**Hand-over after the customer visit: bathymetric survey catamaran drone**

The customer is a young firm that maps flooded quarries. A robotic total station ashore tracks a prism on the boat while a sounder measures depth. They hire boats now and want the first two of their own with crews this season, then ten a year.

They need:

- A radio-controlled catamaran that surveys at 1.4 m/s for 4 hours. Their hired boat averages 90 W.
- Prism at least 0.9 m above water and directly over the depth transducer, within 25 mm in calm water.
- Their instruments carried: a 360° prism (70 mm wide, 5/8-11 thread), a 200 kHz transducer (40 mm diameter, M20 × 1.5 stem) and a sounder of 165 × 60 × 34 mm.
- 3 kg of extra gear, held by two 25 mm straps.
- Turning on the spot along quarry walls.
- Afloat in 0.2 m of water. Set down on a flat ramp, it must not stand on the transducer.
- A 250 N knock on one bow without damage.
- One holed hull must not sink the instruments.
- Crews can stop it with a switch from either side, and it stops by itself on loss of radio signal.
- Charging and fuse changes with the boat in one piece.
- Van space 1.25 m long, 1.2 m wide and 1.0 m high; tall parts may come off. Two people carry it down a bank, so 22 kg at most without extra gear.

It lives outdoors in fresh water, sun and rain, and gets dragged over stones.

They will pay for a build cost of about €4,500, without prism, sounder and transducer. We are a small plastics fabricator with two fitters. There is no money for metal moulds, and tooling has to pay for itself within the first ten boats.

# The design

**What the brief fixes**

Four hours at 90 W is 360 Wh. Prism and transducer end up about 1.1 m apart, so each half degree of lean costs 10 mm of position. The knock is 250 N on one hull, and part of it must cross to the other. Ten boats mean twenty hulls a year.

**Design decisions**

1. **Steer with two propellers.** A rudder needs way on the boat and cannot turn it on the spot. One drive in each hull, 700 mm apart, can: 23 N on one side at 350 mm gives 8 N m. The boat is 1,054 mm wide over the frames.

2. **Put the batteries low.** One central pack would be a single box to seal, but 2.4 kg would sit above the decks. Each hull gets a 12.8 V, 15 Ah lithium iron phosphate battery instead: 2 × 12.8 × 15 = 384 Wh. They are not paralleled. Diodes let either one keep up the control supply. The sounder's own 170 g pack is strapped to the pole.

3. **Form the hulls from sheet.** Laminated hulls take too many fitter hours, and metal moulds are ruled out. Hull and deck are 3 mm ASA, vacuum-formed over plugs, about 2.3 mm thick afterwards. ASA stands sunlight. Forming asks for draft: 3° on the skirt, 6° on the lower sides. Two formed shells never match closely, so the deck laps the hull with 1 mm a side, filled with methacrylate. Routed ABS bulkheads set the height and divide each hull in three. Two foam side floats, 3 litres in all, lie low in each middle bay.

4. **Join the hulls with flat plates.** Welded aluminium tube is stiffer, but we would buy in the welding. Two arched frames are routed from 20 mm HDPE, 400 mm apart. If half the knock crosses over, each frame carries 63 N. At the inner bolts, 230 mm from the middle, that is 14 N m. The 54 mm lower chord alone, less its 10 mm bolt hole (section modulus 3,150 mm³), then sees about 5 MPa. The price is flex of about a centimetre.

5. **Keep the frame bolts tight.** HDPE creeps under a bolt head. Aluminium sleeves pass through the frame, so each M6 bolt clamps metal onto a stainless deck post. Printed PA12 blocks under the deck spread the post's load.

6. **Carry prism and transducer on one pole.** A hinged pole clears the ramp, but play in the hinge becomes position error. This pole slides 20 mm down and 45 mm up in a standard PVC tee, and a thumb screw presses it against one side of the bore. A 24 × 12 mm tenon keys the tee to the frame. The upper pole is 25 × 2.8 mm PVC pipe. At 1 N on the prism, 703 mm above the tee, it bends 1 × 703³ / (3 × 3,000 × 12,200) = 3 mm. Carbon tube would bend less, but pipe and stock fittings suit the price. Right down, the transducer's face is 43 + 20 = 63 mm below the keels, so each hull also stands on a printed bow skeg, 68 mm deep, abreast of the pole. Its heel is level with the aft skeg's; 15 mm more travel would need bow skegs deeper than the aft ones. It is bonded on under the keelson and screwed into the foremost floor. If it carries a quarter of 23 kg and is dragged sideways with as much force, its root sees 56 × 68 / 580 = 7 MPa.

7. **Keep air off the transducer.** At 1.4 m/s the velocity head is 1.4² / 19.6 = 100 mm. The face normally sits 107 mm deep, and 127 mm at the lower stop. A flooded PA12 fairing fills the pole's wake.

8. **Drive directly.** Each 60 mm propeller needs an estimated 0.20 N m at 4,000 rpm, and seal and grease another 0.02. The motor gives 0.024 N m/A, so 10.5 A gives its rated 0.25 N m. No reducer is needed.
   - The 6 mm stainless shaft runs in a 624 ball bearing, which takes thrust both ways, and a polymer bush. Over their 250 mm span its first whirling speed is about 11,000 rpm.
   - A 1.2 mm brass rivet shears near 1.1 N m, before the 2 N m coupling suffers.
   - The printed skeg holds the stern tube in one bore and rings the propeller with 2.5 mm to spare.

9. **Open the boat between the frames.** Clear polycarbonate hatches show water or a loose lead. They lie under both frames, so each has a 92 × 118 mm service opening for fuses, plugs and grease nipple. Charge socket and switch are on top.

10. **Put control and extra gear in the middle.** A formed ASA case hangs on two aluminium angles between the frames. Slots of 30 × 5 mm in the angles take the payload straps.

11. **Route leads so that parts still come off.**
    - A cross cable along the rear arch carries control power and the stop loop. Either switch drops both drive relays, and so does lost signal.
    - Signal cables run down the rear posts to the case.
    - The transducer lead has its own connector and conduit.
    - An open hose lets the case breathe.

**Making**

- Vacuum forming and routing: hulls, decks, case tub and lid.
- Routing from sheet: frames, hatches, ledges, lids, rings, trays, floors, keelsons, bulkheads and bow floats. Blind holes in rings and ledges keep water from following a screw into the hull.
- Printing in PA12: skegs, motor beds, hoods, backing blocks and pole fairing. Twenty of a shape would not repay a mould.
- Turning, with milling or drilling where needed: posts, sleeves, shafts, seal housings, collars and PVC or acetal pipe ends.
- Sawing: pipes, stern tubes, case angles and the foam side floats.
- Laser cutting: gaskets, transom strips, shims and motor mounts; the mounts are then bent.
- Rub strips are cut to length and bonded round the deck. Circuit boards are etched, populated and varnished.
- Bought: motors, controllers, batteries, propellers, bearings, seals, tees, unions, connectors, radios and instruments.

**Assembly and service**

1. Bond and screw skeg, motor bed and skeg floor to the hull. Pot the stern tube.
2. Fit seal housing, shaft, bearing, coupling and motor. The housing's bond cures with the shaft in place. Pack the tube with grease.
3. Add floors, bow skeg, side floats, bulkheads and bow float. Fit ring, blocks and posts to the deck, then bond it on and leak-test.
4. Screw in the loaded tray, plug in the charge lead and close the hatch. Plug in the hatch's other leads through the service opening.
5. Press sleeves and sockets into the frames, add the angles and bolt on both hulls.
6. Hang the case, then add posts, mast and pole. Trim afloat.

For transport the pole draws up out of its foot and tee. Grease is topped up every ten hours. Changing a battery or a drive means unbolting that hull at four bolts.

**Check against the brief**

The model that follows still lacks changes named below. Two of them hold up the release: the sounder's move from the port hull into the case, and larger batteries.

| Target | Verdict |
|---|---|
| 1.4 m/s for 4 h | To be tested with new batteries, missed with aged ones. 384 Wh against 360 Wh leaves only 6%. The bow skegs' drag, an estimated 0.3 N on 18 N, brings that down to 5% for cold or ageing. Aged to the usual 80%, the batteries hold 307 Wh, which is a miss: larger ones, and room for them, must be found before release. |
| Prism 0.9 m above water | Met: about 1,010 mm as set, 990 mm at the lower stop. |
| Prism over transducer, 25 mm | To be tested. Half a degree costs 10 mm, wind and flex a few more. |
| Instruments fit | Met for prism and transducer. Laid flat, the sounder should go beside the tray in the case; room for its plugs is to be checked. |
| 3 kg of gear, two straps | Strap slots met; lid to be tested under 30 N. |
| Turning on the spot | To be tested, with the bow skegs on. |
| Afloat in 0.2 m | Met: all four skegs 132 mm deep, transducer 127 mm at its lowest. 3 kg adds about 7 mm. |
| Transducer clear of a flat ramp | Met. With the pole set for sounding the face is 43 mm below the keels, and with the pole right down 43 + 20 = 63 mm. The bow skegs reach 68 mm, which leaves 5 mm. Run up to the top stop the face is 2 mm above the keels, but stones can still touch it. |
| 250 N on a bow | To be tested. Frame stress is low, but the plates flex, and the inner posts take 62.5 × 470 / 240 = 122 N each. On a lever of up to 73 mm that is about 180 MPa in their 8 mm shanks, near yield. Shanks of 10 mm would see about 91 MPa; whether the blocks' 14 mm spigots can take them must be settled before the test. |
| One holed hull | Missed for the sounder, otherwise to be tested. With a middle bay flooded, no extra gear and no side floats, the aft vent would be an estimated 15 mm above water. Half the gear, 1.5 litres on the roughly 0.09 m² of waterline left at that hull's ends, would sink it another 17 mm, and the aft bay would fill too. The side floats' 3 litres, less their own 0.45 kg, lift it 28 mm, which leaves 15 − 17 + 28 = 26 mm. If the boat weighs 20 kg and not 17.5 kg, 1.25 kg more on that hull could take 14 mm of it; the estimate is to be redone at the weighed mass. In the port hull the flood still reaches the sounder. It must move up into the case. To be worked out are entries there for the conduit and the pack's lead, a socket on the control board, and the run of all three leads. The flooding test must carry the 3 kg too. |
| Stops | To be tested on each boat. |
| Charging and fuses | Met. The sounder's pack on the pole is unplugged to charge, at 1 A. Its 5 A fuse is sealed inside it, so its lead has a changeable quick 2 A fuse that blows first. The service opening is about 216 mm from the charge socket and 205 mm from the battery's inlet. A short charge lead would keep its fuse forward of the opening; this one has 275 and 230 mm on either side of the fuse, which lies beside the opening. |
| Van space | Met with the pole off: about 1,120 × 1,054 × 801 mm, standing on its skegs. |
| 22 kg | To be weighed. The budget is 17.5 kg, 1 kg of it for bow skegs and side floats; a fuller tally comes to 20 kg. |
| €4,500 | Not costed. Formed shells, routed plates and stock pipe fittings serve it. Parts, fitter hours and a tenth of the forming plugs' price per boat are still to be added up; only that shows whether tooling pays within ten boats. |
| Sun, rain and stones | Not shown. The polycarbonate needs a UV-protected grade, which the model doesn't name yet. Wear of the printed heels is to be tested; as they are bonded on, they need a replaceable shoe. |
| First two this season | Not shown. Lead times and a build plan are missing. |

design.py (build123d, millimetres) builds the pieces and their assembly, and ends with product, the parts list, where each made piece names the folder of its shop programs. Its other words: bodies: what moves as one, the first standing still; joins: how the copies of a body hold; joints: a tree, each at 0 in the pose drawn; after: joints that move first; holds_by: the pair that keeps a setting, or hand, or load; lifted: off the floor for this move; stops: copies that meet at the end of a range; cables: drawn only; order: each copy with the way it comes from, and how far; show: about six seconds of the product at work; comes_out: pulls right out; carries: the load of its use; yearly: how many are made in a year; spec: the ratings, loads, sizes and flows of such a product; drives: what moves each axis; tools: tool points with their payload; balances: it walks, flies, swims or balances. Part 1 of 4:

FILE: design.py
"""Bathymetric survey catamaran: two formed hulls under two arched frames, with a prism pole over the depth transducer.

x runs to port, y aft, z up from the heels of the skegs.
"""
import functools
import math

from build123d import *


def sin(angle):
    return math.sin(math.radians(angle))


def cos(angle):
    return math.cos(math.radians(angle))


def tan(angle):
    return math.tan(math.radians(angle))


SIDES = (-1, 1)  # starboard, port
BOND = 0.2  # bond line of the structural adhesive
PRESS = 0.08  # of a tenon or sleeve in HDPE
ON_BASE = (Align.CENTER, Align.CENTER, Align.MIN)
UNDER_TOP = (Align.CENTER, Align.CENTER, Align.MAX)

# Hulls. Shells, strips and bulkheads are drawn on the sheer, which falls toward the stern; floors, trays and drives on the keel, which rises.
HULL_X = 350
SHEER_Z, SHEER_FALL = 182, 2.4
HALF_BEAM, SHOULDER_Y, TRANSOM_Y = 155, -86, 520
SIDE_R, NOSE_R, QUARTER_R = 975, 25, 14
SIDE_X = HALF_BEAM - SIDE_R  # centre of the arc that runs from the shoulder to the nose
BOW_ANGLE = math.degrees(math.acos(-SIDE_X / (SIDE_R - NOSE_R)))
NOSE_Y = SHOULDER_Y + SIDE_X * tan(BOW_ANGLE)
SKIN = 2.3  # 3 mm sheet after forming
SKIRT, RIM_Z, DRAFT, FLARE = 16, -5, 3, 6  # the deck's skirt laps over the hull's rim
LAP_GAP = 1  # a side, for the scatter of two formed shells; the bulkheads set the deck's height, and methacrylate fills the gap
KEEL_Z, KEEL_R, DEADRISE, CHINE_R = 78, 40, 13, 10  # vee bottom
KEEL_RISE, KEEL_Y = 2.3, 40  # puts the buoyancy under the weight, so that the pole stands plumb within half a degree
FOREFOOT_Y, FOREFOOT_R = -236, 620  # the keel sweeps up to the stem
DECK_EDGE_R = 5
CROWN_AT = (0, 0.35, 0.65, 0.85)  # shares of the half breadth
CROWN = [  # y, half breadth, heights over the sheer at those shares
    (-594, 14, (3, 2.6, 1.7, 0.8)),
    (-546, 39, (17, 15, 10, 5)),
    (-486, 68, (29, 25.5, 17, 8)),
    (-416, 97, (39, 34, 22.5, 11)),
    (-336, 122, (47, 41, 27, 13)),
    (-246, 142, (52, 46, 31, 15)),
    (-146, 153, (54, 49, 35, 18)),
    (-40, 155, (55, 51, 39, 21)),
    (80, 155, (56, 53, 43, 24)),
    (220, 155, (55, 53, 45, 25)),
    (370, 155, (47, 46, 40, 21)),
    (525, 155, (33, 33, 30, 14)),
]
STRIP_T, TRANSOM_STRIP_W = 4, 14  # the rub strip is drawn upright; bonded on, it leans with the skirt
TEST_PORT, TEST_PORT_D = Location((-132, 400, 21.5), (0, -36, 0)), 5  # for the leak test of the aft compartment, with its bulkhead's vent taped
SHEER = Location((0, 0, SHEER_Z), (-SHEER_FALL, 0, 0))
LEVEL = SHEER.inverse()
KEEL = Location((0, KEEL_Y, KEEL_Z), (KEEL_RISE, 0, 0)) * Pos(0, -KEEL_Y, -KEEL_Z)
TRANSOM = Plane((0, TRANSOM_Y, -SKIRT), (-1, 0, 0), (0, cos(DRAFT), sin(DRAFT)))
BULKHEAD_T, BOW_BULKHEAD_Y, AFT_BULKHEAD_Y = 2, -290, 360
BULKHEAD_LEDGE, BULKHEAD_R = RIM_Z + 0.3, 0.8  # where a bulkhead steps out over the hull's rim
BULKHEAD_VENT_D, BULKHEAD_VENT_DROP = 1.5, 8  # just under the deck's crown: the end compartments breathe through the middle bay and its vent plug
FLOAT_LENGTH, FLOAT_WIDTHS, FLOAT_T, FLOAT_Z = 200, (196, 64), 50, -48
SIDE_FLOAT_X, SIDE_FLOAT_Y, SIDE_FLOAT_TOP = (83, 128, 136), (-180, 345), 164  # inner side, outer side below and above; 1.5 litres each, on the keel
DRAIN_AT = (39, 345)  # in the bottom, just ahead of the aft bulkhead: ashore, the plug comes out and the bows are lifted
DRAIN_THREAD, DRAIN_SPIGOT_D, DRAIN_FLANGE = 12, 16, (24, 9)  # M12 x 1.5; the spigot ends flush with the inside of the skin

# Hatches. They stay shut for charging and switching off. A service lid between the frames opens over fuses, board plugs and grease nipple.
# Only to change a battery or a drive is the hull unbolted: the hatch's leads are unplugged through that lid, and the hatch lifts straight up.
HATCH_W, HATCH_L, HATCH_T, HATCH_R, HATCH_Y = 176, 500, 4, 10, -10
COAMING_Z, COAMING_DRAFT, COAMING_R, HATCH_LAND = 250, 5, 5, 18
GASKET_T, GASKET_SET, LIMITER_D = 4, 2.5, 7  # foam, free and squeezed down to the limiters round the screws
HATCH_Z = COAMING_Z + GASKET_SET
HATCH_TOP = HATCH_Z + HATCH_T
RING_T, RING_INSET, RING_HOLE_DEPTH = 10, 5.5, 8  # the holes are blind, so that no water follows a screw in
INSERT_D, SMALL_INSERT_D = 5, 4  # holes for M4 and M3 heat-set inserts, whose knurl melts into the wall
RING_TOP = COAMING_Z - SKIN - BOND / 2
HATCH_SCREW_X, HATCH_SCREW_PITCH = 77, 119.5
HATCH_SCREWS = [(s * HATCH_SCREW_X, k * HATCH_SCREW_PITCH) for s in SIDES for k in range(-2, 3)] + [(0, s * 2 * HATCH_SCREW_PITCH) for s in SIDES]
BUSHING_AT, GLAND_AT, SWITCH_AT = (4, 164), (46, 154), (-55, 180)  # from the hatch's middle
CHARGE_AT = (-44, -218)
CONDUIT_AT, PACK_PLUG_AT, VENT_AT = (42, -42), (-50, -140), (0, -62)  # conduit and pack plug are to port only
M12_PANEL, M8_PANEL = (16, 12, 20, 4, 12, 10), (8, 8, 10, 3, 8, 8)  # round connectors, IEC 61076-2: diameter and length of tail, hexagon and nose
M12_SOCKET, M8_SOCKET, CHARGE_CAP = (20, 55), (11, 32), (24, 14)  # diameter, length
GLAND_SEAL_T, GLAND_SEAL_SET = 1.2, 1  # rubber, free and squeezed
M3_CLEAR, M4_CLEAR, M5_CLEAR, M12_CLEAR, M16_CLEAR = 3.4, 4.5, 5.5, 12.2, 16.25
SERVICE_Y, LEDGE_SIZE, LEDGE_T, LEDGE_R = 57, (138, 164), 6, 12  # the clear lid lies flush in the hatch, on a clear ledge bonded under it
LEDGE_LAP, SERVICE_GAP, LEDGE_W = 6, 0.5, 23  # under the hatch, round the lid, and in all; a hand passes the opening of 92 x 118
CHANNEL_INSET, CHANNEL_R, CHANNEL_W, CHANNEL_DEPTH = 18.5, 10, 5, 2  # for the lid's gasket, inside the screws
SERVICE_GASKET, LEDGE_HOLE_DEPTH = (4.5, 3), 4.5  # width and free thickness; the inserts' holes are blind
SERVICE_SCREWS = [(s * (LEDGE_SIZE[0] / 2 - LEDGE_R), t * (LEDGE_SIZE[1] / 2 - LEDGE_R)) for s in (-1, 0, 1) for t in (-1, 0, 1) if s or t]
CLIP_BASE, CLIP_BORE, CLIP_WALL, CLIP_L = (19, 19, 2), 10.5, 1.5, 8  # clips under the ledge carry the hatch's leads round the opening
CLIP_X, CLIP_Y = [(side - LEDGE_W) / 2 for side in LEDGE_SIZE]
LEAD_CLIPS = {"battery": (-CLIP_X, -40, 0), "switch": (-CLIP_X, 35, 0), "loop": (-20, CLIP_Y, 90), "signal": (CLIP_X, 35, 0)}  # x, y and turn, on the ledge

# Deck posts: ball heads, tapped at a slant for the frame bolts
POST_X, POST_Z, POST_D = 120, 240, 8
BALL_R, BALL_FLAT, POST_TAP, POST_DRILL = 9, 7, 10, 12
POST_LENGTH, POST_PIN, POST_PIN_D = 62, 54, 4  # the shank stands on the floor of its bore; the cross pin turns the slant into the frame's plane
OUTER_TILT, INNER_TILT = 37, 22
OUTER_SEATS, INNER_SEATS = (13, 48), (23, 77.5)  # the frame's lower and upper face, along the bolt from the ball's centre
SPACER_D, SPACER_FLANGE, SPACER_TUBE, SPACER_BORE = 12, (16, 2), 10, 6.6  # the tube goes through the frame, so that the bolt clamps metal
ACCESS_D, ACCESS = 10.5, (170, 218)  # for the inner bolt and its driver, through the arch; along the bolt from the ball's centre
KEEPER_Y, KEEPER_HOLE, KEEPER_BOSS = -20, 3.6, (10, 19)  # the screw that clocks the backing block and holds it while its bond cures
BLOCK_X, BLOCK_L, BLOCK_T, BLOCK_RIB = (98, 134), 90, 3, 4  # backing block under the side deck
BLOCK_BOSS_D, BLOCK_BORE, BLOCK_DEPTH = 18, 8.3, 66  # depth from the ball's centre
SPIGOT_D, SPIGOT_H, POST_HOLE = 14, 6, 14.3  # the block stands through the deck round the post's foot

# Frames
FRAME_Y, FRAME_T = 200, 20
ARCH_R, CHORD = 810, 25
TIP_REACH, TIP_R, HATCH_ARCH_R, BELLY_X, BELLY_R = 44, 17, 200, 125, 480
MIDDLE_WINDOW = [(21, 390, 19), (30, 436, 5), (76, 388, 50), (83, 335, 80), (62, 256, 45)]  # x, z, radius
STRUT_EDGE = [(121, 378, 40), (124, 320, 35)]
WINDOW_ANGLES, WINDOW_END = (7.5, 23), (324, 336, 9)  # along the arch; the outer corner
WINDOW_FLOOR = (-46, 76)  # each way from the inner bolt
TEE_OUTER, TEE_INNER, TEE_POLE = (HULL_X, 331), (128, 280), (0, 406)
FRONT_TEES = [TEE_POLE] + [(s * x, z) for x, z in (TEE_INNER, TEE_OUTER) for s in SIDES]
REAR_TEES = [(s * TEE_INNER[0], TEE_INNER[1]) for s in SIDES]
CORD_HOLE, CORD_HOLE_D = (-22, 238), 5
EYE_TAP, EYE_DRILL = 14, 17
ARCH_TIE_ANGLES = [s * angle for s in SIDES for angle in (6, 13, 18.5)]
TIE_HOLE_D = 6  # for the ties over the struts

# Sockets and pipework: 25 x 2.8 PVC pipe to DIN 8062
PIPE_D, PIPE_WALL, SOCKET_D, SOCKET_DEPTH, PIPE_BORE = 25, 2.8, 25.1, 19, 21
LIGHT_WALL = 1.9  # of the mast and the rear posts
SLEEVE_D, SLEEVE_L, SLEEVE_BORE = 33, 66, 25.4
TEE_BRANCH_D, TEE_REACH, TEE_SCREW_X = 32, 33, 6
BRANCH_L, BRANCH_NOSE_D, BRANCH_TAP, BRANCH_DRILL = 25, 20.6, 20, 23  # the plug in the tee's branch
TENON, LEAD_IN, POCKET_DEPTH = (24, 12, 14), 0.5, 15  # keys the plug to the frame, and so keeps the pole plumb
COPE_GAP = 0.05
TEE_Y = FRAME_Y + FRAME_T / 2 + TEE_REACH
KNOB_D, KNOB_L, KNOB_SHANK, KNOB_RECESS, KNOB_FLUTES, FLUTE_D = 19, 10, 22, (9, 4), 12, 2.5
BOSS_D, BOSS_L, BOSS_STAND, M8_CLEAR = 19, 19, 20, 9  # a boss ends BOSS_STAND from the tube that its screw presses
UNION_THREAD, UNION_PITCH = 33.25, 25.4 / 11  # G1, ISO 228
UNION_COLLAR_D, UNION_COLLAR, UNION_L, UNION_BEAD = 32, 13, 33, (34, 4)
NUT_D, NUT_L, NUT_LIP, NUT_MOUTH, NUT_STEP = 46, 30, 5, 28, (41, 6)
INSERT_FLANGE_D, INSERT_FLANGE, INSERT_NECK_D, INSERT_PILOT = 30, 7, 27.5, 4  # the loose end of a G1 union
ADAPTER_NECK, ADAPTER_SHOULDER, ADAPTER_SHOULDER_D = 18, 23, 22
STUD_D, STUD_PITCH, STUD_L, STUD_RELIEF, STUD_ROOT = 15.875, 25.4 / 11, 19, 4, 12.8  # 5/8-11 UNC survey thread
AERIAL_BASE_H, AERIAL_THREAD, AERIAL_STUD = 27, 10, 20
CAP_L, CAP_Z = 30, 428
BUSHING_FLANGE_D, BUSHING_FLANGE, BUSHING_L, BUSHING_RELIEF, BUSHING_ROOT = 44, 4, 30, 3.5, 30
BUNG_H, BUNG_PILOT, BUNG_BORE, BUNG_TAP = 19, 10, 7, 10  # the cross cable is potted in the bore, and ends in the M8 plug under it
O_RING, O_RING_Z, GROOVE_D, GROOVE_W = (17.5, 2), -5, 17.8, 2.7  # seals the bung in the bushing
POST_TUBE_Z, MAST_Z, MAST_UNION_Z = 247, 292, 645
BUNG_L, HOSE_D = 50, 9

# Pole
FOOT_Z, FOOT_D, FOOT_L, FOOT_NECK_D, FOOT_NECK, FOOT_BORE, FOOT_DEPTH = 203, 46, 82, 36, 22, 40.3, 40
FOOT_KNOB_Z, FOOT_KNOB_TURN = 29, -45
POLE_SEAT_D, POLE_SEAT = 25.3, 39  # the pole stands dry in the foot; with the cross screw out, it is drawn up through its tee for transport
FOOT_SCREW_Z, FOOT_SPOT = 52, (10, 1)  # M5, through foot and pole; diameter and depth of its spot face
FACE_Z = 25  # the transducer's face: 107 under water and 43 under the keels; at 1.4 m/s the velocity head is 100
HOLDER_D, HOLDER_WALL = 40, 3  # the lower pole: PVC pipe to DIN 8062
TRANSDUCER_H, TRANSDUCER_STEM, STEM_D = 26, 40, 20  # M20 x 1.5 stem
BUSH_COLLAR, BUSH_SPIGOT = 12, 20  # of the transducer's bush in the lower pole's end
BUSH_SEAT_D, BUSH_SEAT = 34.5, BUSH_SPIGOT + 1  # bored in the pipe, whose wall may be 0.5 over size
TRANSDUCER_Z = FACE_Z + TRANSDUCER_H
HOLDER_Z = TRANSDUCER_Z + BUSH_COLLAR
FAIRING_Z, FAIRING_H, FAIRING_TAIL = FACE_Z + 3, 94, 100  # under water; it fills the wake, so that no air is drawn down to the face
FAIRING_BORE, FAIRING_WALL, FAIRING_EDGE = 40.5, 1.5, 2
FLOOD_HOLE_D, FLOOD_HOLES_Y = 5, (35, 70)
FAIRING_SCREW_Z, FAIRING_PAD, FAIRING_PILOT = TRANSDUCER_Z + BUSH_COLLAR / 2, (9, 23), (2.7, 7.5)  # the pad's diameter, and its reach from the axis
POLE_Z = FOOT_Z + FOOT_L - POLE_SEAT
COUPLER_Z, COUPLER_STOP, POLE_UNION_Z = 912, 1, 1002
LEAD_HOLE_Z, LEAD_HOLE_D, LEAD_D, GROMMET_D, GROMMET_LIP = 304, 8, 4, 11, 1.5
LEAD_SLOT_W = 5  # open to the pole's end, so that lead and grommet stay with the foot
POLE_DOWN, POLE_UP = 20, 45  # at the lower stop the face is still 5 over the skegs' heels; at the top stop it is above the keels, for launching and beaching
LEAD_TIE_Z, RED_LEAD_D = 506, 2.5
PRISM_Z = POLE_UNION_Z + UNION_L + ADAPTER_SHOULDER
PRISM_D, PRISM_WAIST, PRISM_BASE_H, PRISM_GLASS_H, PRISM_CAP_H = 70, 44, 62, 45, 25
PRISM_CORNER = 25  # from the axis, before the cubes' tips are rounded to the waist
PACK_SIZE, PACK_Z, PACK_TIES = (56, 24, 100), 715, (689, 729)
TIE_W, TIE_T, TIE_HEAD = 4.8, 1.3, (8, 5.6, 7.9)
PLUG_X, PLUG_D, PLUG_Z, PLUG_LENGTHS, PLUG_TIE_Z, STRUT_X = 110, 22, 320, (37, 18, 45), 346, (80, 123)
CROSS_CABLE_D, CROSS_CABLE_R, HOOK_Z = 6.5, ARCH_R - 8, 227

# Case
RAIL_L, RAIL_LEG, RAIL_T, RAIL_Z = 340, 25, 2, 268
LASHING_SLOT, LASHING_X, LASHING_Z = (30, 5), 35, 17  # two 25 mm straps run fore and aft over what rides on the lid
CASE_FLANGE, CASE_FLANGE_R, CASE_BODY, CASE_R = (360, 368), 14, (320, 324), 22
CASE_WALL, LID_FLANGE = 2.2, 2.4  # the sheet after forming
CASE_DRAFT, CASE_EDGE_R, TUB_DEPTH, LID_H = 4, 9, 50, 21
LID_PANEL, LID_PANEL_H = (105, 120), 2
CASE_Z = RAIL_Z + RAIL_T + CASE_WALL
RAIL_SCREWS_X, RAIL_SCREW_Y = (-150, -50, 50, 150), 175
END_SCREWS, SIDE_SCREWS = [(x, s * RAIL_SCREW_Y) for s in SIDES for x in RAIL_SCREWS_X], [(s * 171, t * 55) for s in SIDES for t in SIDES]
CASE_SCREWS = END_SCREWS + SIDE_SCREWS
CASE_PORTS, CASE_PORT_Z = [(-1, 90, M16_CLEAR), (1, 90, M16_CLEAR), (1, -120, M12_CLEAR)], -26  # side, y and hole of two signal plugs and the aerial's gland
BREATHER_AT = (-127, 105)
CASE_TRAY, CASE_TRAY_Z = (150, 140, 8), CASE_Z - TUB_DEPTH + CASE_WALL + BOND / 2
RECEIVER_AT, RECEIVER_SIZE, RADIO_AT, RADIO_SIZE = (-45, -45), (47, 26, 15), (40, -45), (56, 32, 14)

# Drive, along the shaft from where it crosses the keel line, aft positive
SHAFT_TILT, SHAFT_Y = 12, 309
SHAFT_LINE = Location(Plane((0, SHAFT_Y, KEEL_Z), (-1, 0, 0), (0, cos(SHAFT_TILT), -sin(SHAFT_TILT))))
MOTOR_S, MOTOR_D, MOTOR_L, MOTOR_SHAFT, MOTOR_SHAFT_L, MOTOR_PCD, MOTOR_FACE = -150, 36, 42, 5, 18, 25, 6
MOTOR_SCREWS = [(MOTOR_PCD / 2 * cos(a), MOTOR_PCD / 2 * sin(a)) for a in (45, 135, 225, 315)]
MOUNT_T, MOUNT_R, MOUNT_W, MOUNT_TONGUE, MOUNT_TAB, MOUNT_H, MOUNT_OPENING = 2, 2, 74, 36, 15, 17, 11
MOTOR_SLOT = 4.8  # lets the motor be set in line with the shaft
BED_TOP, MOUNT_FOOT = -10, 32
MOUNT_SCREWS = [(s * (MOUNT_W - MOUNT_TAB) / 2, along) for s in SIDES for along in (-14, -26)]
COUPLING_S, COUPLING_D, COUPLING_L, COUPLING_SCREWS = -143, 19, 25, (4, 21)
SHAFT_S, SHAFT_L, SHAFT_THREAD, SHAFT_FLAT, FLAT_L = -129, 315, 12, 1.6, 6
JOURNAL, SHAFT_BORE, SHAFT_PLAY = 6, 4, 0.04  # bores of seal and bush; of what sits on the shaft's ends
TUBE_S, TUBE_L, TUBE_D, TUBE_WALL = -85, 235, 10, 1.2  # packed with grease from the seal to the bush
BUSH_D, BUSH_L, BUSH_FLANGE, BUSH_FLANGE_D = 8, 10, 1, 12  # drawn out aft when worn
BUSH_GROOVE = (1.5, 0.5)  # three of them let air and old grease out
HOUSING_D, HOUSING_L, HOUSING_TAIL_D, HOUSING_SOCKET, HOUSING_WEB, HOUSING_NECK = 17, 35, 14, 10, 10, 7
HOUSING_S = TUBE_S + HOUSING_SOCKET - HOUSING_L
BEARING_D, BEARING_W, BEARING_RING, BEARING_AT = 13, 5, 6.9, 4  # 624, for the thrust both ways; from the housing's mouth
SHIM_BORE, SHIM_D, SHIM_T = 10.4, 12.8, 1  # bears on the outer ring only, and keeps the circlip's lugs off the inner one
CIRCLIP_GROOVE, CIRCLIP_SLOT, CIRCLIP_T = 13.6, 1.1, 1  # DIN 472
SEAL_D, SEAL_W, SEAL_POCKET = 11, 4, HOUSING_L - HOUSING_SOCKET - HOUSING_WEB  # bored with the bearing's seat, so that the shaft runs in its middle
SEAL_GRIP, SEAL_LIP = 0.2, 5.4  # free sizes: over its seat, and across the lip
SUPPORT_D, SUPPORT_BORE, SUPPORT_L, SUPPORT_RIM, SUPPORT_NOTCH = 12.9, 6.5, 1.8, 1, 3  # backs the seal against the grease gun; its notched rim lies on the bearing's outer ring
SUPPORT_AT, GUTTER_D = BEARING_AT + BEARING_W, 14.4  # the gutter round the notches leads to the weep hole, however the support is turned
WEEP_D, WEEP_AT = 1.5, 9.8  # what passes the seal drips out ahead of it
BELT_D, NIPPLE_SEAT, NIPPLE_AT = 21, 9, SEAL_POCKET + HOUSING_WEB / 2  # grease enters at the lip, the tube's high end, and drives the air out aft
NIPPLE_D, NIPPLE_THREAD, NIPPLE_HEX, NIPPLE_KNEE, NIPPLE_LEAN = 6, 5.5, (9, 8), 4.5, 45  # DIN 71412 B M6; it points at the service lid
BEARING_S = HOUSING_S + BEARING_AT
COLLAR_D, COLLAR_L, COLLAR_NOSE = 12, 6, (5.5, 5)
COLLAR_S = BEARING_S - COLLAR_NOSE[1] - COLLAR_L
DOG_S, DOG_L, DOG_W, DOG_H = TUBE_S + TUBE_L + BUSH_FLANGE + 2, 8, 3, 2.5  # the nut draws propeller and dog against the shaft's shoulder
SHEAR_PIN_D, SHEAR_HOLE = 1.2, 1.3  # a brass rivet; it shears at 1.1 N m, between the motor's peak and what coupling and shaft bear
PROP_D, PROP_PITCH, PROP_HUB = 60, 60, 18
PROP_S = DOG_S + DOG_L
GUARD_D, GUARD_WALL, GUARD_S, GUARD_L = 65, 2.5, PROP_S - 4, 26
SHAFT_FLATS = [COUPLING_S + COUPLING_SCREWS[1], COLLAR_S + COLLAR_L / 2]
HOOD_W, HOOD_WALL, HOOD_R = 43.4, 1.5, 2.5  # covers bell, coupling and collar; it stands on the bed between the mount's feet
HOOD_TOP = [(22, MOTOR_S - MOTOR_L - 4), (22, COUPLING_S + 1), (13.5, COUPLING_S + 13), (13.5, HOUSING_S + 1)]  # height over the shaft, station
HOOD_VENT, HOOD_VENT_PITCH, HOOD_VENT_Y = (1.5, 20), 4, 6  # narrower than the leads
LEAD_S, LEAD_WINDOW, LEAD_BRIDGE, BRIDGE_S = MOTOR_S - MOTOR_FACE / 2, (30, 7), (22, 4.5, 8), -182  # the motor's leads come out at the stator, and run forward under a bridge
HOOD_SCREWS, HOOD_LUG, HOOD_LUG_T, HOOD_SEAT = [(s * 26.5, -137) for s in SIDES], 9, 3, -3
SLOT_W, SLOT_Y, SLOT_R, KEY_PLAY = 15, (246, 338), 4, 0.3  # the skeg's tongue passes the keel here, and keys the motor bed
SKEG_T, SADDLE_W, SADDLE_T, SADDLE_Y, FAIRING_D = 6, 50, 3, (234, 440), 14.4
BACKING_T, SKEG_BOSS = 4, (9, 16)  # the motor bed runs on aft, behind the saddle
SKEG_SCREW_X, SKEG_SCREWS_Y, SKEG_SCREW_HOLE, SKEG_PILOT, SKEG_FLOOR_TOP = 18, (254, 330, 425), 4, (2.7, 12), 102  # into blind holes of bed and skeg floor
HEEL = [(y, KEEL_Z - (KEEL_Z + (y - KEEL_Y) * sin(KEEL_RISE)) / cos(KEEL_RISE), r) for y, r in ((420, 40), (500, 3))]  # level, on z = 0
SKEG_FIN = [(300, 80, 0), (300, 73, 0), *HEEL, (500, -8, 3), (448, 2, 10), (448, 80, 0)]  # y, z, radius
BOW_SKEG_Y, BOW_SADDLE_END, BOW_FIN_T = (-273, -183), 6, 8  # abreast of the pole
BOW_HEEL = [(y, KEEL_Z - (KEEL_Z + (y - KEEL_Y) * sin(KEEL_RISE)) / cos(KEEL_RISE), r) for y, r in zip(BOW_SKEG_Y, (30, 5))]  # on z = 0 too
BOW_FIN = [(BOW_SKEG_Y[0], KEEL_Z + 5, 0), *BOW_HEEL, (BOW_SKEG_Y[1], KEEL_Z + 5, 0)]

# Inside the hulls
FLOORS_Y, FLOOR_W, FLOOR_T, FLOOR_TOP, LIMBER_R = (-228, -72, 85), 124, 8, 110, 9
KEELSON_T, KEELSON_TOP, KEELSON_NOTCH, KEELSON_END = 3, 95, 86.5, 130  # spaces floors and bow bulkhead from the motor bed
BILGE_SENSOR, BILGE_SENSOR_AT = (8, 20, 12), (-45, 83)  # on the keelson's side: y, z
TRAY_W, TRAY_Y, TRAY_T, TRAY_SCREW_X, TRAY_PILOT = 136, (-238, 108), 4, 50, (2.7, 11)
TRAY_TOP = FLOOR_TOP + TRAY_T
BATTERY_SIZE, BATTERY_AT, STRAPS_Y, STRAP_W, STRAP_T, SLOT_T = (70, 151, 80), (-8, -135), (-180, -110), 20, 1.5, 5  # four 33140 cells, two by two, under their protection board
CHOCK_SIZE, CHOCK_GAP = (40, 8, 10), 0.5
TRAY_WINDOW, BOARD_WINDOW, SOUNDER_WINDOW = (36, 116), (84, 56), (21, 140)
SOUNDER_SIZE, SOUNDER_AT, SOUNDER_EAR, SOUNDER_SOCKETS = (34, 165, 60), (49, -122), 89, [(-7, 70, 68), (7, 45, 68), (-7, 20, 68)]  # transducer, data, supply
ESC_SIZE, ESC_Y = (62, 30, 18), 83
VOLTS = 12.8
BOARD_T, BOARD_HOLE, STANDOFF = 1.6, 3.2, 8
POWER_BOARD, POWER_BOARD_Y, CONTROL_BOARD, CONTROL_BOARD_Y, BOARD_MARGIN = (110, 80), 20, (100, 70), 30, 5
POWER_SOCKETS = {"battery": ("XT60", -42, -24), "controller": ("XT60", -42, 24), "link": ("VH", 32, -22), "switch": (2, 44, -10), "heat": (2, 38, 25), "bilge": (2, 47, -22),
                 "sounder": (3, 43, 2), "throttle": (3, 25, 29), "signal": (8, 39, 14)}  # kind or poles, x, y
CONTROL_SOCKETS = {"starboard": (8, -28, 27), "port": (8, 28, 27), "receiver": (4, -30, -27), "radio": (4, 30, -27)}
XH_PITCH, SOCKET_SIZES = 2.5, {"XT60": (15.6, 8.2, 24), "VH": (15.8, 8.5, 16)}
SOCKET_PINS = {"XT60": (2, 7.2, 4.5), "VH": (4, 3.96, 1.7)}  # count, pitch, hole


# Shapes that several pieces share

def rounded(corners, plane=Plane.XY):
    """A closed outline through corners (u, v, radius)."""
    with BuildSketch(plane) as sketch:
        Polygon(*[(u, v) for u, v, _ in corners], align=None)
        for u, v, radius in corners:
            if radius:
                fillet(sketch.vertices().sort_by_distance((u, v, 0))[0], radius)
    return sketch.sketch


def both_sides(corners):
    return corners + [(-u, v, r) for u, v, r in corners[::-1] if u]


def half_section(*points):
    """Half the section of a round piece, through (diameter, z), or (diameter, z, radius) where a corner is blended."""
    return rounded([(d / 2, z, blend[0] if blend else 0) for d, z, *blend in points], Plane.XZ)


def blind_hole(d, depth, tap=0, tap_depth=0):
    """The room of a drilled hole below z = 0, tapped if asked."""
    thread = [(tap, 0), (tap, -tap_depth), (d, -tap_depth)] if tap else [(d, 0)]
    with BuildPart() as room:
        revolve(half_section((0, 0), *thread, (d, -depth), (0, -depth - d / 2 / tan(59))), Axis.Z)
    return room.part


def rims(part, *heights):
    """The circular edges of a round piece at these heights."""
    return [e for e in part.edges().filter_by(GeomType.CIRCLE) if any(abs(e.arc_center.Z - z) < 1e-6 for z in heights) and abs(e.normal().Z) > 0.99]


# Hull and deck

def plan(z, wall=0.0, lean=0.0):
    """The hull's outline at z, drawn in by a wall and by the lean of the side."""
    inset = wall + lean
    x, y = HALF_BEAM - QUARTER_R - lean, TRANSOM_Y - QUARTER_R - lean
    with BuildSketch(Plane.XY.offset(z)) as sketch:
        with BuildLine():
            bow = CenterArc((SIDE_X, SHOULDER_Y), SIDE_R - inset, -BOW_ANGLE, BOW_ANGLE)
            quarter = CenterArc((x, y), QUARTER_R - wall, 0, 90)
            Line(bow @ 1, quarter @ 0)
            mirror(about=Plane.YZ)
            Line(quarter @ 1, (-x, TRANSOM_Y - inset))
            CenterArc((0, NOSE_Y), NOSE_R - inset, BOW_ANGLE - 180, 180 - 2 * BOW_ANGLE)
        make_face()
    return sketch.sketch


def vee(wall, plane, half=200, top=300):
    """The section over the bottom, a wall inside the hull's outer face."""
    z = KEEL_Z + wall / cos(DEADRISE)
    return rounded(both_sides([(0, z, KEEL_R - wall), (half, z + half * tan(DEADRISE), 0), (half, top, 0)]), plane)


@functools.cache
def above_bottom(wall):
    with BuildPart() as body:
        section = vee(wall, Plane.XZ.offset(-FOREFOOT_Y))
        extrude(section, 800, dir=(0, 1, 0))
        revolve(section, Axis((0, FOREFOOT_Y, KEEL_Z + FOREFOOT_R), (-1, 0, 0)), 60)
    return body.part


@functools.cache
def hull_body(wall, top):
    """All that lies inside the hull's outer face, less a wall, up to top."""
    lap, depth = (SKIRT + RIM_Z) * tan(DRAFT), 150
    leans = [(top, lap + (RIM_Z - top) * tan(DRAFT)), (-SKIRT, 2 * lap), (-depth, 2 * lap + (depth - SKIRT) * tan(FLARE))]
    with BuildPart() as body:
        loft([plan(z, SKIN + LAP_GAP + wall, lean) for z, lean in leans], ruled=True)
        add(LEVEL * KEEL * above_bottom(wall), mode=Mode.INTERSECT)
        fillet(body.edges(Select.NEW), CHINE_R - wall)
    return body.part


def keel_slot(play=0.0, ends=SLOT_Y):
    with BuildSketch() as slot:
        with Locations((0, sum(ends) / 2)):
            RectangleRounded(SLOT_W - 2 * play, ends[1] - ends[0] - 2 * play, SLOT_R - play)
    return slot.sketch


def on_bottom(x, y):
    """The place on the bottom's outer face, z outward."""
    return Location((x, y, KEEL_Z + abs(x) * tan(DEADRISE)), (0, 180 - math.copysign(DEADRISE, x), 0))


HULL_SLOT_Y = [(LEVEL * KEEL * Pos(0, y, KEEL_Z + SKIN)).position.Y for y in SLOT_Y]  # on the sheer
SKEG_SCREWS = [on_bottom(s * SKEG_SCREW_X, y) for y in SKEG_SCREWS_Y for s in SIDES]
BOW_SKEG_SCREWS = [on_bottom(s * SKEG_SCREW_X, FLOORS_Y[0]) for s in SIDES]
DRAIN = on_bottom(*DRAIN_AT)


def make_hull():
    with BuildPart() as hull:
        add(hull_body(0, RIM_Z))
        add(hull_body(SKIN, 0), mode=Mode.SUBTRACT)
        extrude(keel_slot(ends=HULL_SLOT_Y), 150, dir=(0, 0, -1), mode=Mode.SUBTRACT)
        with Locations(*[LEVEL * KEEL * screw for screw in SKEG_SCREWS + BOW_SKEG_SCREWS]):
            Cylinder(SKEG_SCREW_HOLE / 2, 4 * SKIN, mode=Mode.SUBTRACT)
        with Locations(LEVEL * KEEL * DRAIN):
            Cylinder(M16_CLEAR / 2, 4 * SKIN, mode=Mode.SUBTRACT)
    return hull.part


def make_drain_socket():
    """Bonded to the bottom from outside, so that the water presses it home."""
    with BuildPart() as socket:
        Cylinder(DRAIN_FLANGE[0] / 2, DRAIN_FLANGE[1], align=ON_BASE)
        Cylinder(DRAIN_SPIGOT_D / 2, SKIN, align=UNDER_TOP)
        chamfer(rims(socket, DRAIN_FLANGE[1]), 3)
        chamfer(rims(socket, -SKIN), 0.3)
        Hole(DRAIN_THREAD / 2)
    return socket.part


def camber(row):
    """Points across the deck at one row, running on past the sheer."""
    y, half, heights = row
    right = [*zip(CROWN_AT, heights), (1, 0), (1.15, -1.2 * heights[-1] - 1)]
    return [Vector(share * half, y, z) for share, z in [(-s, z) for s, z in right[:0:-1]] + right]


@functools.cache
def crown(wall):
    """All that lies a wall below the cambered top of the deck."""
    net, sections = [camber(row) for row in CROWN], []
    steps = [p.X / CROWN[0][1] for p in net[0]]
    for k, row in enumerate(net):
        line, fore, aft = Edge.make_spline(row, parameters=steps), net[max(k - 1, 0)], net[min(k + 1, len(net) - 1)]
        points = []
        for p, a, b in zip(row, fore, aft):
            across = line.tangent_at(p)
            normal = Vector(-across.Z, 0, across.X)
            points.append(p - normal * wall * math.hypot(1, (b - a).dot(normal) / (b.Y - a.Y)))
        first, last = points[0], points[-1]
        foot = Wire.make_polygon([last, (last.X + 10, last.Y, -70), (first.X - 10, first.Y, -70), first], close=False)
        sections.append(Wire([Edge.make_spline(points, parameters=steps), *foot.edges()]))
    return Solid.make_loft(sections)


def hatch_plane(z):
    return Plane(LEVEL * Pos(0, HATCH_Y, z))


POSTS = [(s * POST_X, t * FRAME_Y) for t in SIDES for s in SIDES]


@functools.cache
def bare_deck(wall, low):
    with BuildPart() as body:
        loft([plan(z, wall, (z + SKIRT) * tan(DRAFT)) for z in (low, 80)], ruled=True)
        add(crown(wall), mode=Mode.INTERSECT)
        fillet(body.edges(Select.NEW), DECK_EDGE_R - wall)
    return body.part


@functools.cache
def deck_body(wall, low):
    """All that lies inside the deck's outer face, less a wall, down to low."""
    with BuildPart() as coaming:
        with BuildSketch(hatch_plane(COAMING_Z - wall)):
            RectangleRounded(HATCH_W - 2 * wall, HATCH_L - 2 * wall, HATCH_R - wall)
        extrude(amount=-45, taper=-COAMING_DRAFT)
        fillet(coaming.faces().sort_by(Axis.Z)[-1].edges(), COAMING_R - wall)
    with BuildPart() as body:
        add(bare_deck(wall, low))
        add(coaming.part)
    return body.part


@functools.cache
def on_deck(x, y):
    """The place on the deck's outer face over x, y, with z square to it."""
    point, normal = (SHEER * crown(0)).find_intersection_points(Axis((x, y, POST_Z), (0, 0, -1)))[0]
    return Location(Plane(point, z_dir=normal))


def hatch_opening(plane=Plane.XY):
    with BuildSketch(plane) as opening:
        RectangleRounded(HATCH_W - 2 * HATCH_LAND, HATCH_L - 2 * HATCH_LAND, HATCH_R)
    return opening.sketch


def deck_holes():
    """Middle, on the sheer, and diameter of the holes for the hatch screws and the posts."""
    level = [(x, y + HATCH_Y, COAMING_Z, M4_CLEAR) for x, y in HATCH_SCREWS] + [(*on_deck(x, y).position, POST_HOLE) for x, y in POSTS]
    return [((LEVEL * Pos(x, y, z - SKIN / 2)).position, d) for x, y, z, d in level]


def square_holes():
    """Place on the sheer, and diameter, of the holes that are square to the side deck."""
    return [(LEVEL * on_deck(x, y + KEEPER_Y), KEEPER_HOLE) for x, y in POSTS] + [(TEST_PORT, TEST_PORT_D)]


def make_deck():
    with BuildPart() as deck:
        add(deck_body(0, -SKIRT))
        add(deck_body(SKIN, -SKIRT - 10), mode=Mode.SUBTRACT)
        extrude(hatch_opening(hatch_plane(COAMING_Z)), 5, both=True, dir=(0, 0, 1), mode=Mode.SUBTRACT)
        add([Solid.make_cylinder(d / 2, 2 * d, Plane(at - Vector(0, 0, d))) for at, d in deck_holes()], mode=Mode.SUBTRACT)
        for place, d in square_holes():
            with Locations(place):
                Cylinder(d / 2, 4 * SKIN, mode=Mode.SUBTRACT)
    return deck.part


def make_lap_seam():
    """The adhesive between the deck's skirt and the hull."""
    with BuildPart() as seam:
        loft([plan(z, SKIN, (z + SKIRT) * tan(DRAFT)) for z in (-SKIRT, RIM_Z)], ruled=True)
        add(hull_body(0, RIM_Z), mode=Mode.SUBTRACT)
    return seam.part


def make_rub_strip():
    with BuildPart() as strip:
        extrude(plan(0, -STRIP_T), SKIRT, dir=(0, 0, -1))
        extrude(plan(0), SKIRT, dir=(0, 0, -1), mode=Mode.SUBTRACT)
        split(bisect_by=Plane.XZ.offset(QUARTER_R - TRANSOM_Y))
        extrude(strip.faces().group_by(Axis.Y)[-1], QUARTER_R + STRIP_T, dir=(0, 1, 0))
    return strip.part


def make_transom_strip():
    """Follows the top edge of the transom."""
    top, knuckle, end = SKIRT + CROWN[-1][2][0] - 1, 0.66 * HALF_BEAM, HALF_BEAM - BOND
    slope = math.degrees(math.atan2(top - SKIRT + 3, end - knuckle))
    drop, inward = TRANSOM_STRIP_W / cos(slope), TRANSOM_STRIP_W * tan(slope / 2)
    upper = both_sides([(end, SKIRT - 3, 0), (knuckle, top, 45)][::-1])
    lower = [(end, SKIRT - 3 - drop, 0), (knuckle - inward, top - TRANSOM_STRIP_W, 45 - TRANSOM_STRIP_W)]
    with BuildPart() as strip:
        extrude(rounded(upper[:2] + both_sides(lower) + upper[2:]), STRIP_T, dir=(0, 0, 1))
    return strip.part


def cross_section(body, y):
    """The outline at y, laid flat, in splines through a point at every millimetre."""
    across = Plane.XZ.offset(-y)
    edges = across.to_local_coords(section(body, across).face()).outer_wire().order_edges()
    runs = [[edge @ (k / math.ceil(edge.length)) for k in range(math.ceil(edge.length))] for edge in edges]
    return Face(Wire([Edge.make_spline(run + following[:1]) for run, following in zip(runs, runs[1:] + runs[:1])]))


def bulkhead(y):
    """Fills the hull's section at y up to the rim, and the deck's wider one over it, less the bond line."""
    below, above = cross_section(hull_body(SKIN + BOND, BULKHEAD_LEDGE), y), cross_section(bare_deck(SKIN + BOND, -SKIRT - 10), y)
    with BuildPart() as plate:
        with BuildSketch() as outline:
            add(above)
            with Locations((0, BULKHEAD_LEDGE)):
                Rectangle(2 * HALF_BEAM, 2 * SKIRT, align=(Align.CENTER, Align.MAX), mode=Mode.SUBTRACT)
            add(below)
            fillet(outline.vertices().filter_by_position(Axis.Y, RIM_Z, RIM_Z + BULKHEAD_R).sort_by(lambda v: abs(v.X))[:2], BULKHEAD_R)
        extrude(amount=BULKHEAD_T, dir=(0, 0, 1))
        with Locations((0, above.bounding_box().max.Y - BULKHEAD_VENT_DROP)):
            Hole(BULKHEAD_VENT_D / 2)
    return plate.part


def on_bulkhead(y, z):
    """Where the section at y on the sheer crosses the height z on the keel."""
    origin = (KEEL.inverse() * SHEER * Pos(0, y, 0)).position
    return origin.Y + (z - origin.Z) * tan(SHEER_FALL + KEEL_RISE)


def make_bow_bulkhead():
    return bulkhead(BOW_BULKHEAD_Y - BULKHEAD_T)


def make_aft_bulkhead():
    return bulkhead(AFT_BULKHEAD_Y)


def make_bow_float():
    with BuildPart() as block:
        extrude(rounded(both_sides([(FLOAT_WIDTHS[0] / 2, 0, 0), (FLOAT_WIDTHS[1] / 2, -FLOAT_LENGTH, 15)])), FLOAT_T, dir=(0, 0, 1))
    return block.part


def make_side_float():
    """Lies on the bottom beside the tray, under the deck posts. Turned end for end, it fits the other side."""
    (inner, outer, upper), bottom = SIDE_FLOAT_X, KEEL_Z + (SKIN + BOND / 2) / cos(DEADRISE)
    outline = [(inner, bottom + inner * tan(DEADRISE), 0), (outer, bottom + outer * tan(DEADRISE), 0), (upper, SIDE_FLOAT_TOP, 0), (inner, SIDE_FLOAT_TOP, 0)]
    with BuildPart() as block:
        extrude(rounded(outline, Plane.XZ), (SIDE_FLOAT_Y[1] - SIDE_FLOAT_Y[0]) / 2, both=True)
    return block.part


def floor_plate(top):
    with BuildPart() as floor:
        extrude(vee(SKIN + BOND / 2, Plane.XY, FLOOR_W / 2, top), FLOOR_T, dir=(0, 0, 1))
        with Locations((0, KEEL_Z + SKIN)):
            Cylinder(LIMBER_R, 3 * FLOOR_T, mode=Mode.SUBTRACT)  # lets bilge water through
    return floor.part


def make_floor():
    """One shape serves all three; only the foremost takes screws from below, those of the bow skeg."""
    with BuildPart() as floor:
        add(floor_plate(FLOOR_TOP))
        with Locations(*SKEG_FLOOR_PILOTS):
            add(blind_hole(*SKEG_PILOT), mode=Mode.SUBTRACT)
        with Locations(*[Location((s * TRAY_SCREW_X, FLOOR_TOP, FLOOR_T / 2), (-90, 0, 0)) for s in SIDES]):
            add(blind_hole(*TRAY_PILOT), mode=Mode.SUBTRACT)
    return floor.part


def floor_place(y):
    return Location((0, y + FLOOR_T / 2, 0), (90, 0, 0))


INSIDE_SKIN = Pos(0, 0, -SKIN - BOND / 2)
SKEG_FLOOR_PILOTS = [floor_place(SKEG_SCREWS_Y[-1]).inverse() * screw * INSIDE_SKIN for screw in SKEG_SCREWS[-2:]]


def make_skeg_floor():
    """Spreads a side load on the heel over the bottom."""
    with BuildPart() as floor:
        add(floor_plate(SKEG_FLOOR_TOP))
        with Locations(*SKEG_FLOOR_PILOTS):
            add(blind_hole(*SKEG_PILOT), mode=Mode.SUBTRACT)
    return floor.part


def make_keelson():
    """The floors drop into its notches, and it passes through their limber holes."""
    bottom, stem = KEEL_Z + KEEL_R / cos(DEADRISE) - KEEL_R + SKIN + BOND, on_bulkhead(BOW_BULKHEAD_Y, KEELSON_TOP) + BOND
    rise, half = (FOREFOOT_Y - stem) ** 2 / (2 * FOREFOOT_R) + BOND, (FLOOR_T + BOND) / 2
    notches = [corner for y in FLOORS_Y[::-1] for corner in ((y + half, KEELSON_TOP, 0), (y + half, KEELSON_NOTCH, 2.5), (y - half, KEELSON_NOTCH, 2.5), (y - half, KEELSON_TOP, 0))]
    with BuildPart() as keelson:
        extrude(rounded([(stem, bottom + rise, 0), (FOREFOOT_Y, bottom, 0), (KEELSON_END, bottom, 0), (KEELSON_END, KEELSON_TOP, 0), *notches, (stem, KEELSON_TOP, 0)]), KEELSON_T / 2, both=True)
    return keelson.part


def board_holes(size, y=0):
    return [(s * (size[0] / 2 - BOARD_MARGIN), y + t * (size[1] / 2 - BOARD_MARGIN)) for s in SIDES for t in SIDES]


TRAY_SCREWS = [(s * TRAY_SCREW_X, y) for y in FLOORS_Y[::2] for s in SIDES]
SOUNDER_SCREWS = [(SOUNDER_AT[0], SOUNDER_AT[1] + s * SOUNDER_EAR) for s in SIDES]
TRAY_HOLES = [(x, y, d) for d, places in ((M4_CLEAR, TRAY_SCREWS), (INSERT_D, SOUNDER_SCREWS), (SMALL_INSERT_D, board_holes(POWER_BOARD, POWER_BOARD_Y))) for x, y in places]
TRAY_SLOTS = [(BATTERY_AT[0] + s * (BATTERY_SIZE[0] + SLOT_T - 1) / 2, y, STRAP_W + 2 * SLOT_T) for y in STRAPS_Y for s in SIDES]
TRAY_SLOTS += [(s * (ESC_SIZE[0] + SLOT_T - 1) / 2, ESC_Y - FLOOR_T, TIE_W + 2 * SLOT_T) for s in SIDES]


def make_hull_tray():
    with BuildPart() as tray:
        with BuildSketch():
            with Locations((0, sum(TRAY_Y) / 2)):
                RectangleRounded(TRAY_W, TRAY_Y[1] - TRAY_Y[0], HATCH_R)
            for x, y, d in TRAY_HOLES:
                with Locations((x, y)):
                    Circle(d / 2, mode=Mode.SUBTRACT)
            for x, y, length in TRAY_SLOTS:
                with Locations((x, y)):
                    SlotOverall(length, SLOT_T, rotation=90, mode=Mode.SUBTRACT)
            for at, window in ((BATTERY_AT, TRAY_WINDOW), ((0, POWER_BOARD_Y), BOARD_WINDOW), (SOUNDER_AT, SOUNDER_WINDOW)):
                with Locations(at):
                    RectangleRounded(*window, HATCH_R, mode=Mode.SUBTRACT)
        extrude(amount=TRAY_T)
    return tray.part


def make_chock():
    """Keeps the battery from sliding fore or aft out of its straps."""
    return make_block(CHOCK_SIZE, 2)


# Hatch

HATCH_FITTINGS = [(BUSHING_AT, UNION_THREAD + 0.15), (GLAND_AT, M12_CLEAR), (SWITCH_AT, M12_CLEAR), (VENT_AT, M16_CLEAR), (CHARGE_AT, M16_CLEAR)]


def ledge_outline(inset=0.0, radius=None):
    with BuildSketch() as outline:
        RectangleRounded(*[side - 2 * inset for side in LEDGE_SIZE], radius or LEDGE_R - inset)
    return outline.sketch

def hatch_plate(inset, thickness, screw_hole, depth=None, fittings=()):
    with BuildPart() as plate:
        with BuildSketch():
            RectangleRounded(HATCH_W - 2 * inset, HATCH_L - 2 * inset, HATCH_R - inset)
            for at, d in fittings:
                with Locations(at):
                    Circle(d / 2, mode=Mode.SUBTRACT)
            if fittings:
                with Locations((0, SERVICE_Y)):
                    add(ledge_outline(LEDGE_LAP), mode=Mode.SUBTRACT)
            else:
                add(hatch_opening(), mode=Mode.SUBTRACT)
        extrude(amount=thickness)
        with Locations(*[(x, y, thickness) for x, y in HATCH_SCREWS]):
            Hole(screw_hole / 2, depth)
    return plate.part


def make_starboard_hatch():
    return hatch_plate(0, HATCH_T, M4_CLEAR, fittings=HATCH_FITTINGS)


def make_port_hatch():
    return hatch_plate(0, HATCH_T, M4_CLEAR, fittings=HATCH_FITTINGS + [(CONDUIT_AT, M16_CLEAR), (PACK_PLUG_AT, M16_CLEAR)])


def make_hatch_gasket():
    return hatch_plate(1, GASKET_T, LIMITER_D - 0.5)  # its holes grip the limiters


def make_hatch_ring():
    return hatch_plate(RING_INSET, RING_T, INSERT_D, RING_HOLE_DEPTH)


def channel(width):
    """A band along the middle of the gasket's channel."""
    with BuildSketch() as ring:
        add(ledge_outline(CHANNEL_INSET - width / 2, CHANNEL_R + width / 2))
        add(ledge_outline(CHANNEL_INSET + width / 2, CHANNEL_R - width / 2), mode=Mode.SUBTRACT)
    return ring.sketch


def ledge_blank():
    with BuildPart() as ledge:
        with BuildSketch():
            add(ledge_outline())
            add(ledge_outline(LEDGE_W, CHANNEL_R + CHANNEL_INSET - LEDGE_W), mode=Mode.SUBTRACT)
        extrude(amount=-LEDGE_T)
        with Locations(*SERVICE_SCREWS):
            Hole(SMALL_INSERT_D / 2, LEDGE_HOLE_DEPTH)
    return ledge.part


def make_service_ledge():
    """Hatch and lid both lie on its top face; the lid squeezes the gasket by a third."""
    with BuildPart() as ledge:
        add(ledge_blank())
        extrude(channel(CHANNEL_W), -CHANNEL_DEPTH, mode=Mode.SUBTRACT)
    return ledge.part


def make_service_gasket():
    with BuildPart() as gasket:
        extrude(channel(SERVICE_GASKET[0]), SERVICE_GASKET[1])
    return gasket.part


def make_service_lid():
    with BuildPart() as lid:
        extrude(ledge_outline(LEDGE_LAP + SERVICE_GAP), HATCH_T)
        with Locations(*SERVICE_SCREWS):
            Hole(M3_CLEAR / 2)
    return lid.part


def make_hatch_bushing():
    """Bonded through the hatch; a union nut holds the cable bung in it."""
    with BuildPart() as bushing:
        Cylinder(BUSHING_FLANGE_D / 2, BUSHING_FLANGE, align=UNDER_TOP)
        Cylinder(UNION_THREAD / 2, BUSHING_L, align=ON_BASE)
        chamfer(rims(bushing, BUSHING_L), 1.5)
        with Locations((0, 0, HATCH_T)):
            add(make_ring(BUSHING_ROOT, BUSHING_FLANGE_D, BUSHING_RELIEF), mode=Mode.SUBTRACT)  # thread relief
        Hole(PIPE_BORE / 2)
        chamfer([e for e in rims(bushing, BUSHING_L) if e.radius < PIPE_D / 2], 1)  # lead-in for the O-ring
    return bushing.part


# Posts and frames

ON_PIN = Location((0, 0, -POST_PIN), (0, 90, 0))


def post_blank():
    with BuildPart() as post:
        Sphere(BALL_R)
        Cylinder(POST_D / 2, POST_LENGTH, align=UNDER_TOP)
        chamfer(rims(post, -POST_LENGTH), 1)
    return post.part


def deck_post(tilt):
    with BuildPart() as post:
        add(post_blank())
        with Locations(Rot(0, tilt, 0) * Pos(0, 0, BALL_FLAT)):
            Cylinder(BALL_R, BALL_R, align=ON_BASE, mode=Mode.SUBTRACT)
            add(blind_hole(5, POST_DRILL, 6, POST_TAP), mode=Mode.SUBTRACT)
        with Locations(ON_PIN):
            Hole(POST_PIN_D / 2)
    return post.part


def make_outer_post():
    return deck_post(OUTER_TILT)


def make_inner_post():
    return deck_post(INNER_TILT)


def spacer(seats):
    """Stands on the ball's flat, carries the frame on its flange, and ends flush with the frame's upper face."""
    (flange_d, flange), (seat, top), tube = SPACER_FLANGE, [s - BALL_FLAT for s in seats], SPACER_TUBE + PRESS
    with BuildPart() as sleeve:
        revolve(half_section((0, 0), (SPACER_D, 0), (SPACER_D, seat - flange), (flange_d, seat - flange), (flange_d, seat), (tube, seat), (tube, top), (0, top)), Axis.Z)
        chamfer(rims(sleeve, top), 0.3)
        Hole(SPACER_BORE / 2)
    return sleeve.part


def make_outer_spacer():
    return spacer(OUTER_SEATS)


def make_inner_spacer():
    return spacer(INNER_SEATS)


def backing_block(side, end):
    """Bonded under the side deck, about the centre of its post's ball. The post is bedded in the blind bore."""
    origin = Pos(-POST_X, -end * FRAME_Y, -POST_Z)
    under_deck, under_pad = [origin * SHEER * crown(SKIN + BOND / 2 + t) for t in (0, BLOCK_T)]
    keeper, deck = origin * on_deck(POST_X, end * FRAME_Y + KEEPER_Y), (origin * on_deck(POST_X, end * FRAME_Y)).position.Z
    heel = deck - 3 * BLOCK_RIB
    rib = both_sides([(BLOCK_BOSS_D / 4, 5 - BLOCK_DEPTH, 0), (BLOCK_L / 2 - 2, heel, 0), (BLOCK_L / 2 - 2, 0, 0)])
    with BuildPart() as block:
        with BuildSketch():
            with Locations((sum(BLOCK_X) / 2 - POST_X, 0)):
                RectangleRounded(BLOCK_X[1] - BLOCK_X[0], BLOCK_L, HATCH_R)
        extrude(amount=-BLOCK_DEPTH)
        add(under_pad, mode=Mode.SUBTRACT)
        Cylinder(BLOCK_BOSS_D / 2, BLOCK_DEPTH, align=UNDER_TOP)
        extrude(rounded(rib, Plane.YZ), BLOCK_RIB / 2, both=True)
        with Locations(keeper):
            Cylinder(KEEPER_BOSS[0] / 2, KEEPER_BOSS[1], align=UNDER_TOP)
        add(under_deck, mode=Mode.INTERSECT)
        with Locations(keeper * Pos(0, 0, -SKIN)):
            add(blind_hole(TRAY_PILOT[0], TRAY_PILOT[1] + 1), mode=Mode.SUBTRACT)
        with Locations((0, 0, deck + SPIGOT_H)):
            Cylinder(SPIGOT_D / 2, 3 * SPIGOT_H, align=UNDER_TOP)
        Cylinder(BLOCK_BORE / 2, POST_LENGTH, align=UNDER_TOP, mode=Mode.SUBTRACT)
        chamfer(block.faces().sort_by(Axis.Z)[-1].edges(), 0.6)
        with Locations(ON_PIN):
            Hole(POST_PIN_D / 2)
        if side < 0:
            mirror(about=Plane.YZ, mode=Mode.REPLACE)
    return block.part


def make_fore_starboard_block():
    return backing_block(-1, -1)


def make_fore_port_block():
    return backing_block(1, -1)


def make_aft_starboard_block():
    return backing_block(-1, 1)


def make_aft_port_block():
    return backing_block(1, 1)


OUTER_BOLT = Location((HULL_X + POST_X, POST_Z, 0), (0, 0, -OUTER_TILT))  # in the frame's plane, y along the bolt
INNER_BOLT = Location((HULL_X - POST_X, POST_Z, 0), (0, 0, INNER_TILT))


def beside(bolt, across, along):
    point = (bolt * Pos(across, along)).position
    return point.X, point.Y


APEX_Z = beside(OUTER_BOLT, 0, OUTER_SEATS[1])[1] + beside(OUTER_BOLT, 0, OUTER_SEATS[1])[0] * tan(OUTER_TILT)
ARCH_CENTRE_Z = APEX_Z - ARCH_R / cos(OUTER_TILT)
ARCH_TOP = ARCH_CENTRE_Z + ARCH_R


def on_arch(radius, angle):
    return radius * sin(angle), ARCH_CENTRE_Z + radius * cos(angle)


def frame_outline():
    """An arch over a wavy chord, square to each bolt where that passes."""
    (xo, zo), (xi, zi) = beside(OUTER_BOLT, 0, OUTER_SEATS[0]), beside(INNER_BOLT, 0, INNER_SEATS[0])
    crest = (zo - zi + xo * tan(OUTER_TILT) + xi * tan(INNER_TILT)) / (tan(OUTER_TILT) + tan(INNER_TILT))
    chord = [(x, zi + (x - xi) * tan(INNER_TILT), r) for x, r in ((crest, HATCH_ARCH_R), (BELLY_X, BELLY_R))]
    tip = [(*beside(OUTER_BOLT, TIP_REACH, seat), TIP_R) for seat in OUTER_SEATS[::-1]]
    return rounded(both_sides([(0, APEX_Z, ARCH_R)] + tip + chord))


def side_window(side):
    (first, last), radius = WINDOW_ANGLES, ARCH_R - CHORD
    middle, spread, run = (first + last) / 2, (last - first) / 2, 1.5
    top = [(*on_arch(radius / cos(run), first), 11), (*on_arch(radius / cos(spread - run), middle), radius), (*on_arch(radius / cos(run), last), 12)]
    floor = [(*beside(INNER_BOLT, across, INNER_SEATS[1]), r) for across, r in zip(WINDOW_FLOOR[::-1], (100, 16))]
    return rounded([(side * x, z, r) for x, z, r in top + [WINDOW_END] + floor + STRUT_EDGE[::-1]])


def frame_bolt_holes():
    """Mouth, direction, diameter and length of the edgewise holes: four for the spacers, two through the arch."""
    holes = []
    for bolt, stations, d in ((OUTER_BOLT, OUTER_SEATS, SPACER_TUBE), (INNER_BOLT, INNER_SEATS, SPACER_TUBE), (INNER_BOLT, ACCESS[::-1], ACCESS_D)):
        for s in SIDES:
            start, end = [Vector(s * x, z, 0) for x, z in (beside(bolt, 0, station) for station in stations)]
            holes.append((start, (end - start).normalized(), d, (end - start).length))
    return holes


def tee_screws(tees):
    return [(x + s * TEE_SCREW_X, z) for x, z in tees for s in SIDES]


def frame(tees):
    with BuildPart() as plate:
        extrude(frame_outline(), FRAME_T / 2, both=True)
        for window in (rounded(both_sides(MIDDLE_WINDOW)), side_window(-1), side_window(1)):
            extrude(window, FRAME_T, both=True, mode=Mode.SUBTRACT)
        with Locations(*tee_screws(tees)):
            Hole(M5_CLEAR / 2)
        with BuildSketch(Plane.XY.offset(FRAME_T / 2)):
            with Locations(*tees):
                SlotOverall(*TENON[:2])
        extrude(amount=-POCKET_DEPTH, mode=Mode.SUBTRACT)
        for mouth, way, d, length in frame_bolt_holes():
            with Locations(Plane(mouth + way * length / 2, z_dir=way)):
                Cylinder(d / 2, length + 2, mode=Mode.SUBTRACT)
    return plate.part


def make_front_frame():
    with BuildPart() as plate:
        add(frame(FRONT_TEES))
        with Locations(CORD_HOLE):
            Hole(CORD_HOLE_D / 2)
    return plate.part


def make_rear_frame():
    with BuildPart() as plate:
        add(frame(REAR_TEES))
        with Locations(Location((0, ARCH_TOP, 0), (-90, 0, 0))):
            add(blind_hole(3.3, EYE_DRILL, 4, EYE_TAP), mode=Mode.SUBTRACT)
        with Locations(*[on_arch(ARCH_R - CHORD - TIE_HOLE_D / 4, a) for a in ARCH_TIE_ANGLES if abs(a) < WINDOW_ANGLES[0]]):
            Hole(TIE_HOLE_D / 2)
    return plate.part


# Sockets, pole and mast

def make_socket_sleeve():
    """A slip tee, its branch toward +y. The hole for the thumb screw is drilled through the clamp boss"""
    with BuildPart() as tee:
        Cylinder(SLEEVE_D / 2, SLEEVE_L)
        Cylinder(TEE_BRANCH_D / 2, TEE_REACH, rotation=(-90, 0, 0), align=ON_BASE)
        Hole(SLEEVE_BORE / 2)
        chamfer(rims(tee, -SLEEVE_L / 2, SLEEVE_L / 2), 0.8)
        with Locations(Location((0, TEE_REACH, 0), (-90, 0, 0))):
            Cylinder(PIPE_BORE / 2, TEE_REACH, align=UNDER_TOP, mode=Mode.SUBTRACT)
            Cylinder(SOCKET_D / 2, SOCKET_DEPTH, align=UNDER_TOP, mode=Mode.SUBTRACT)
        Cylinder(M8_CLEAR / 2, SLEEVE_D, rotation=(90, 0, 0), align=ON_BASE, mode=Mode.SUBTRACT)
    return tee.part
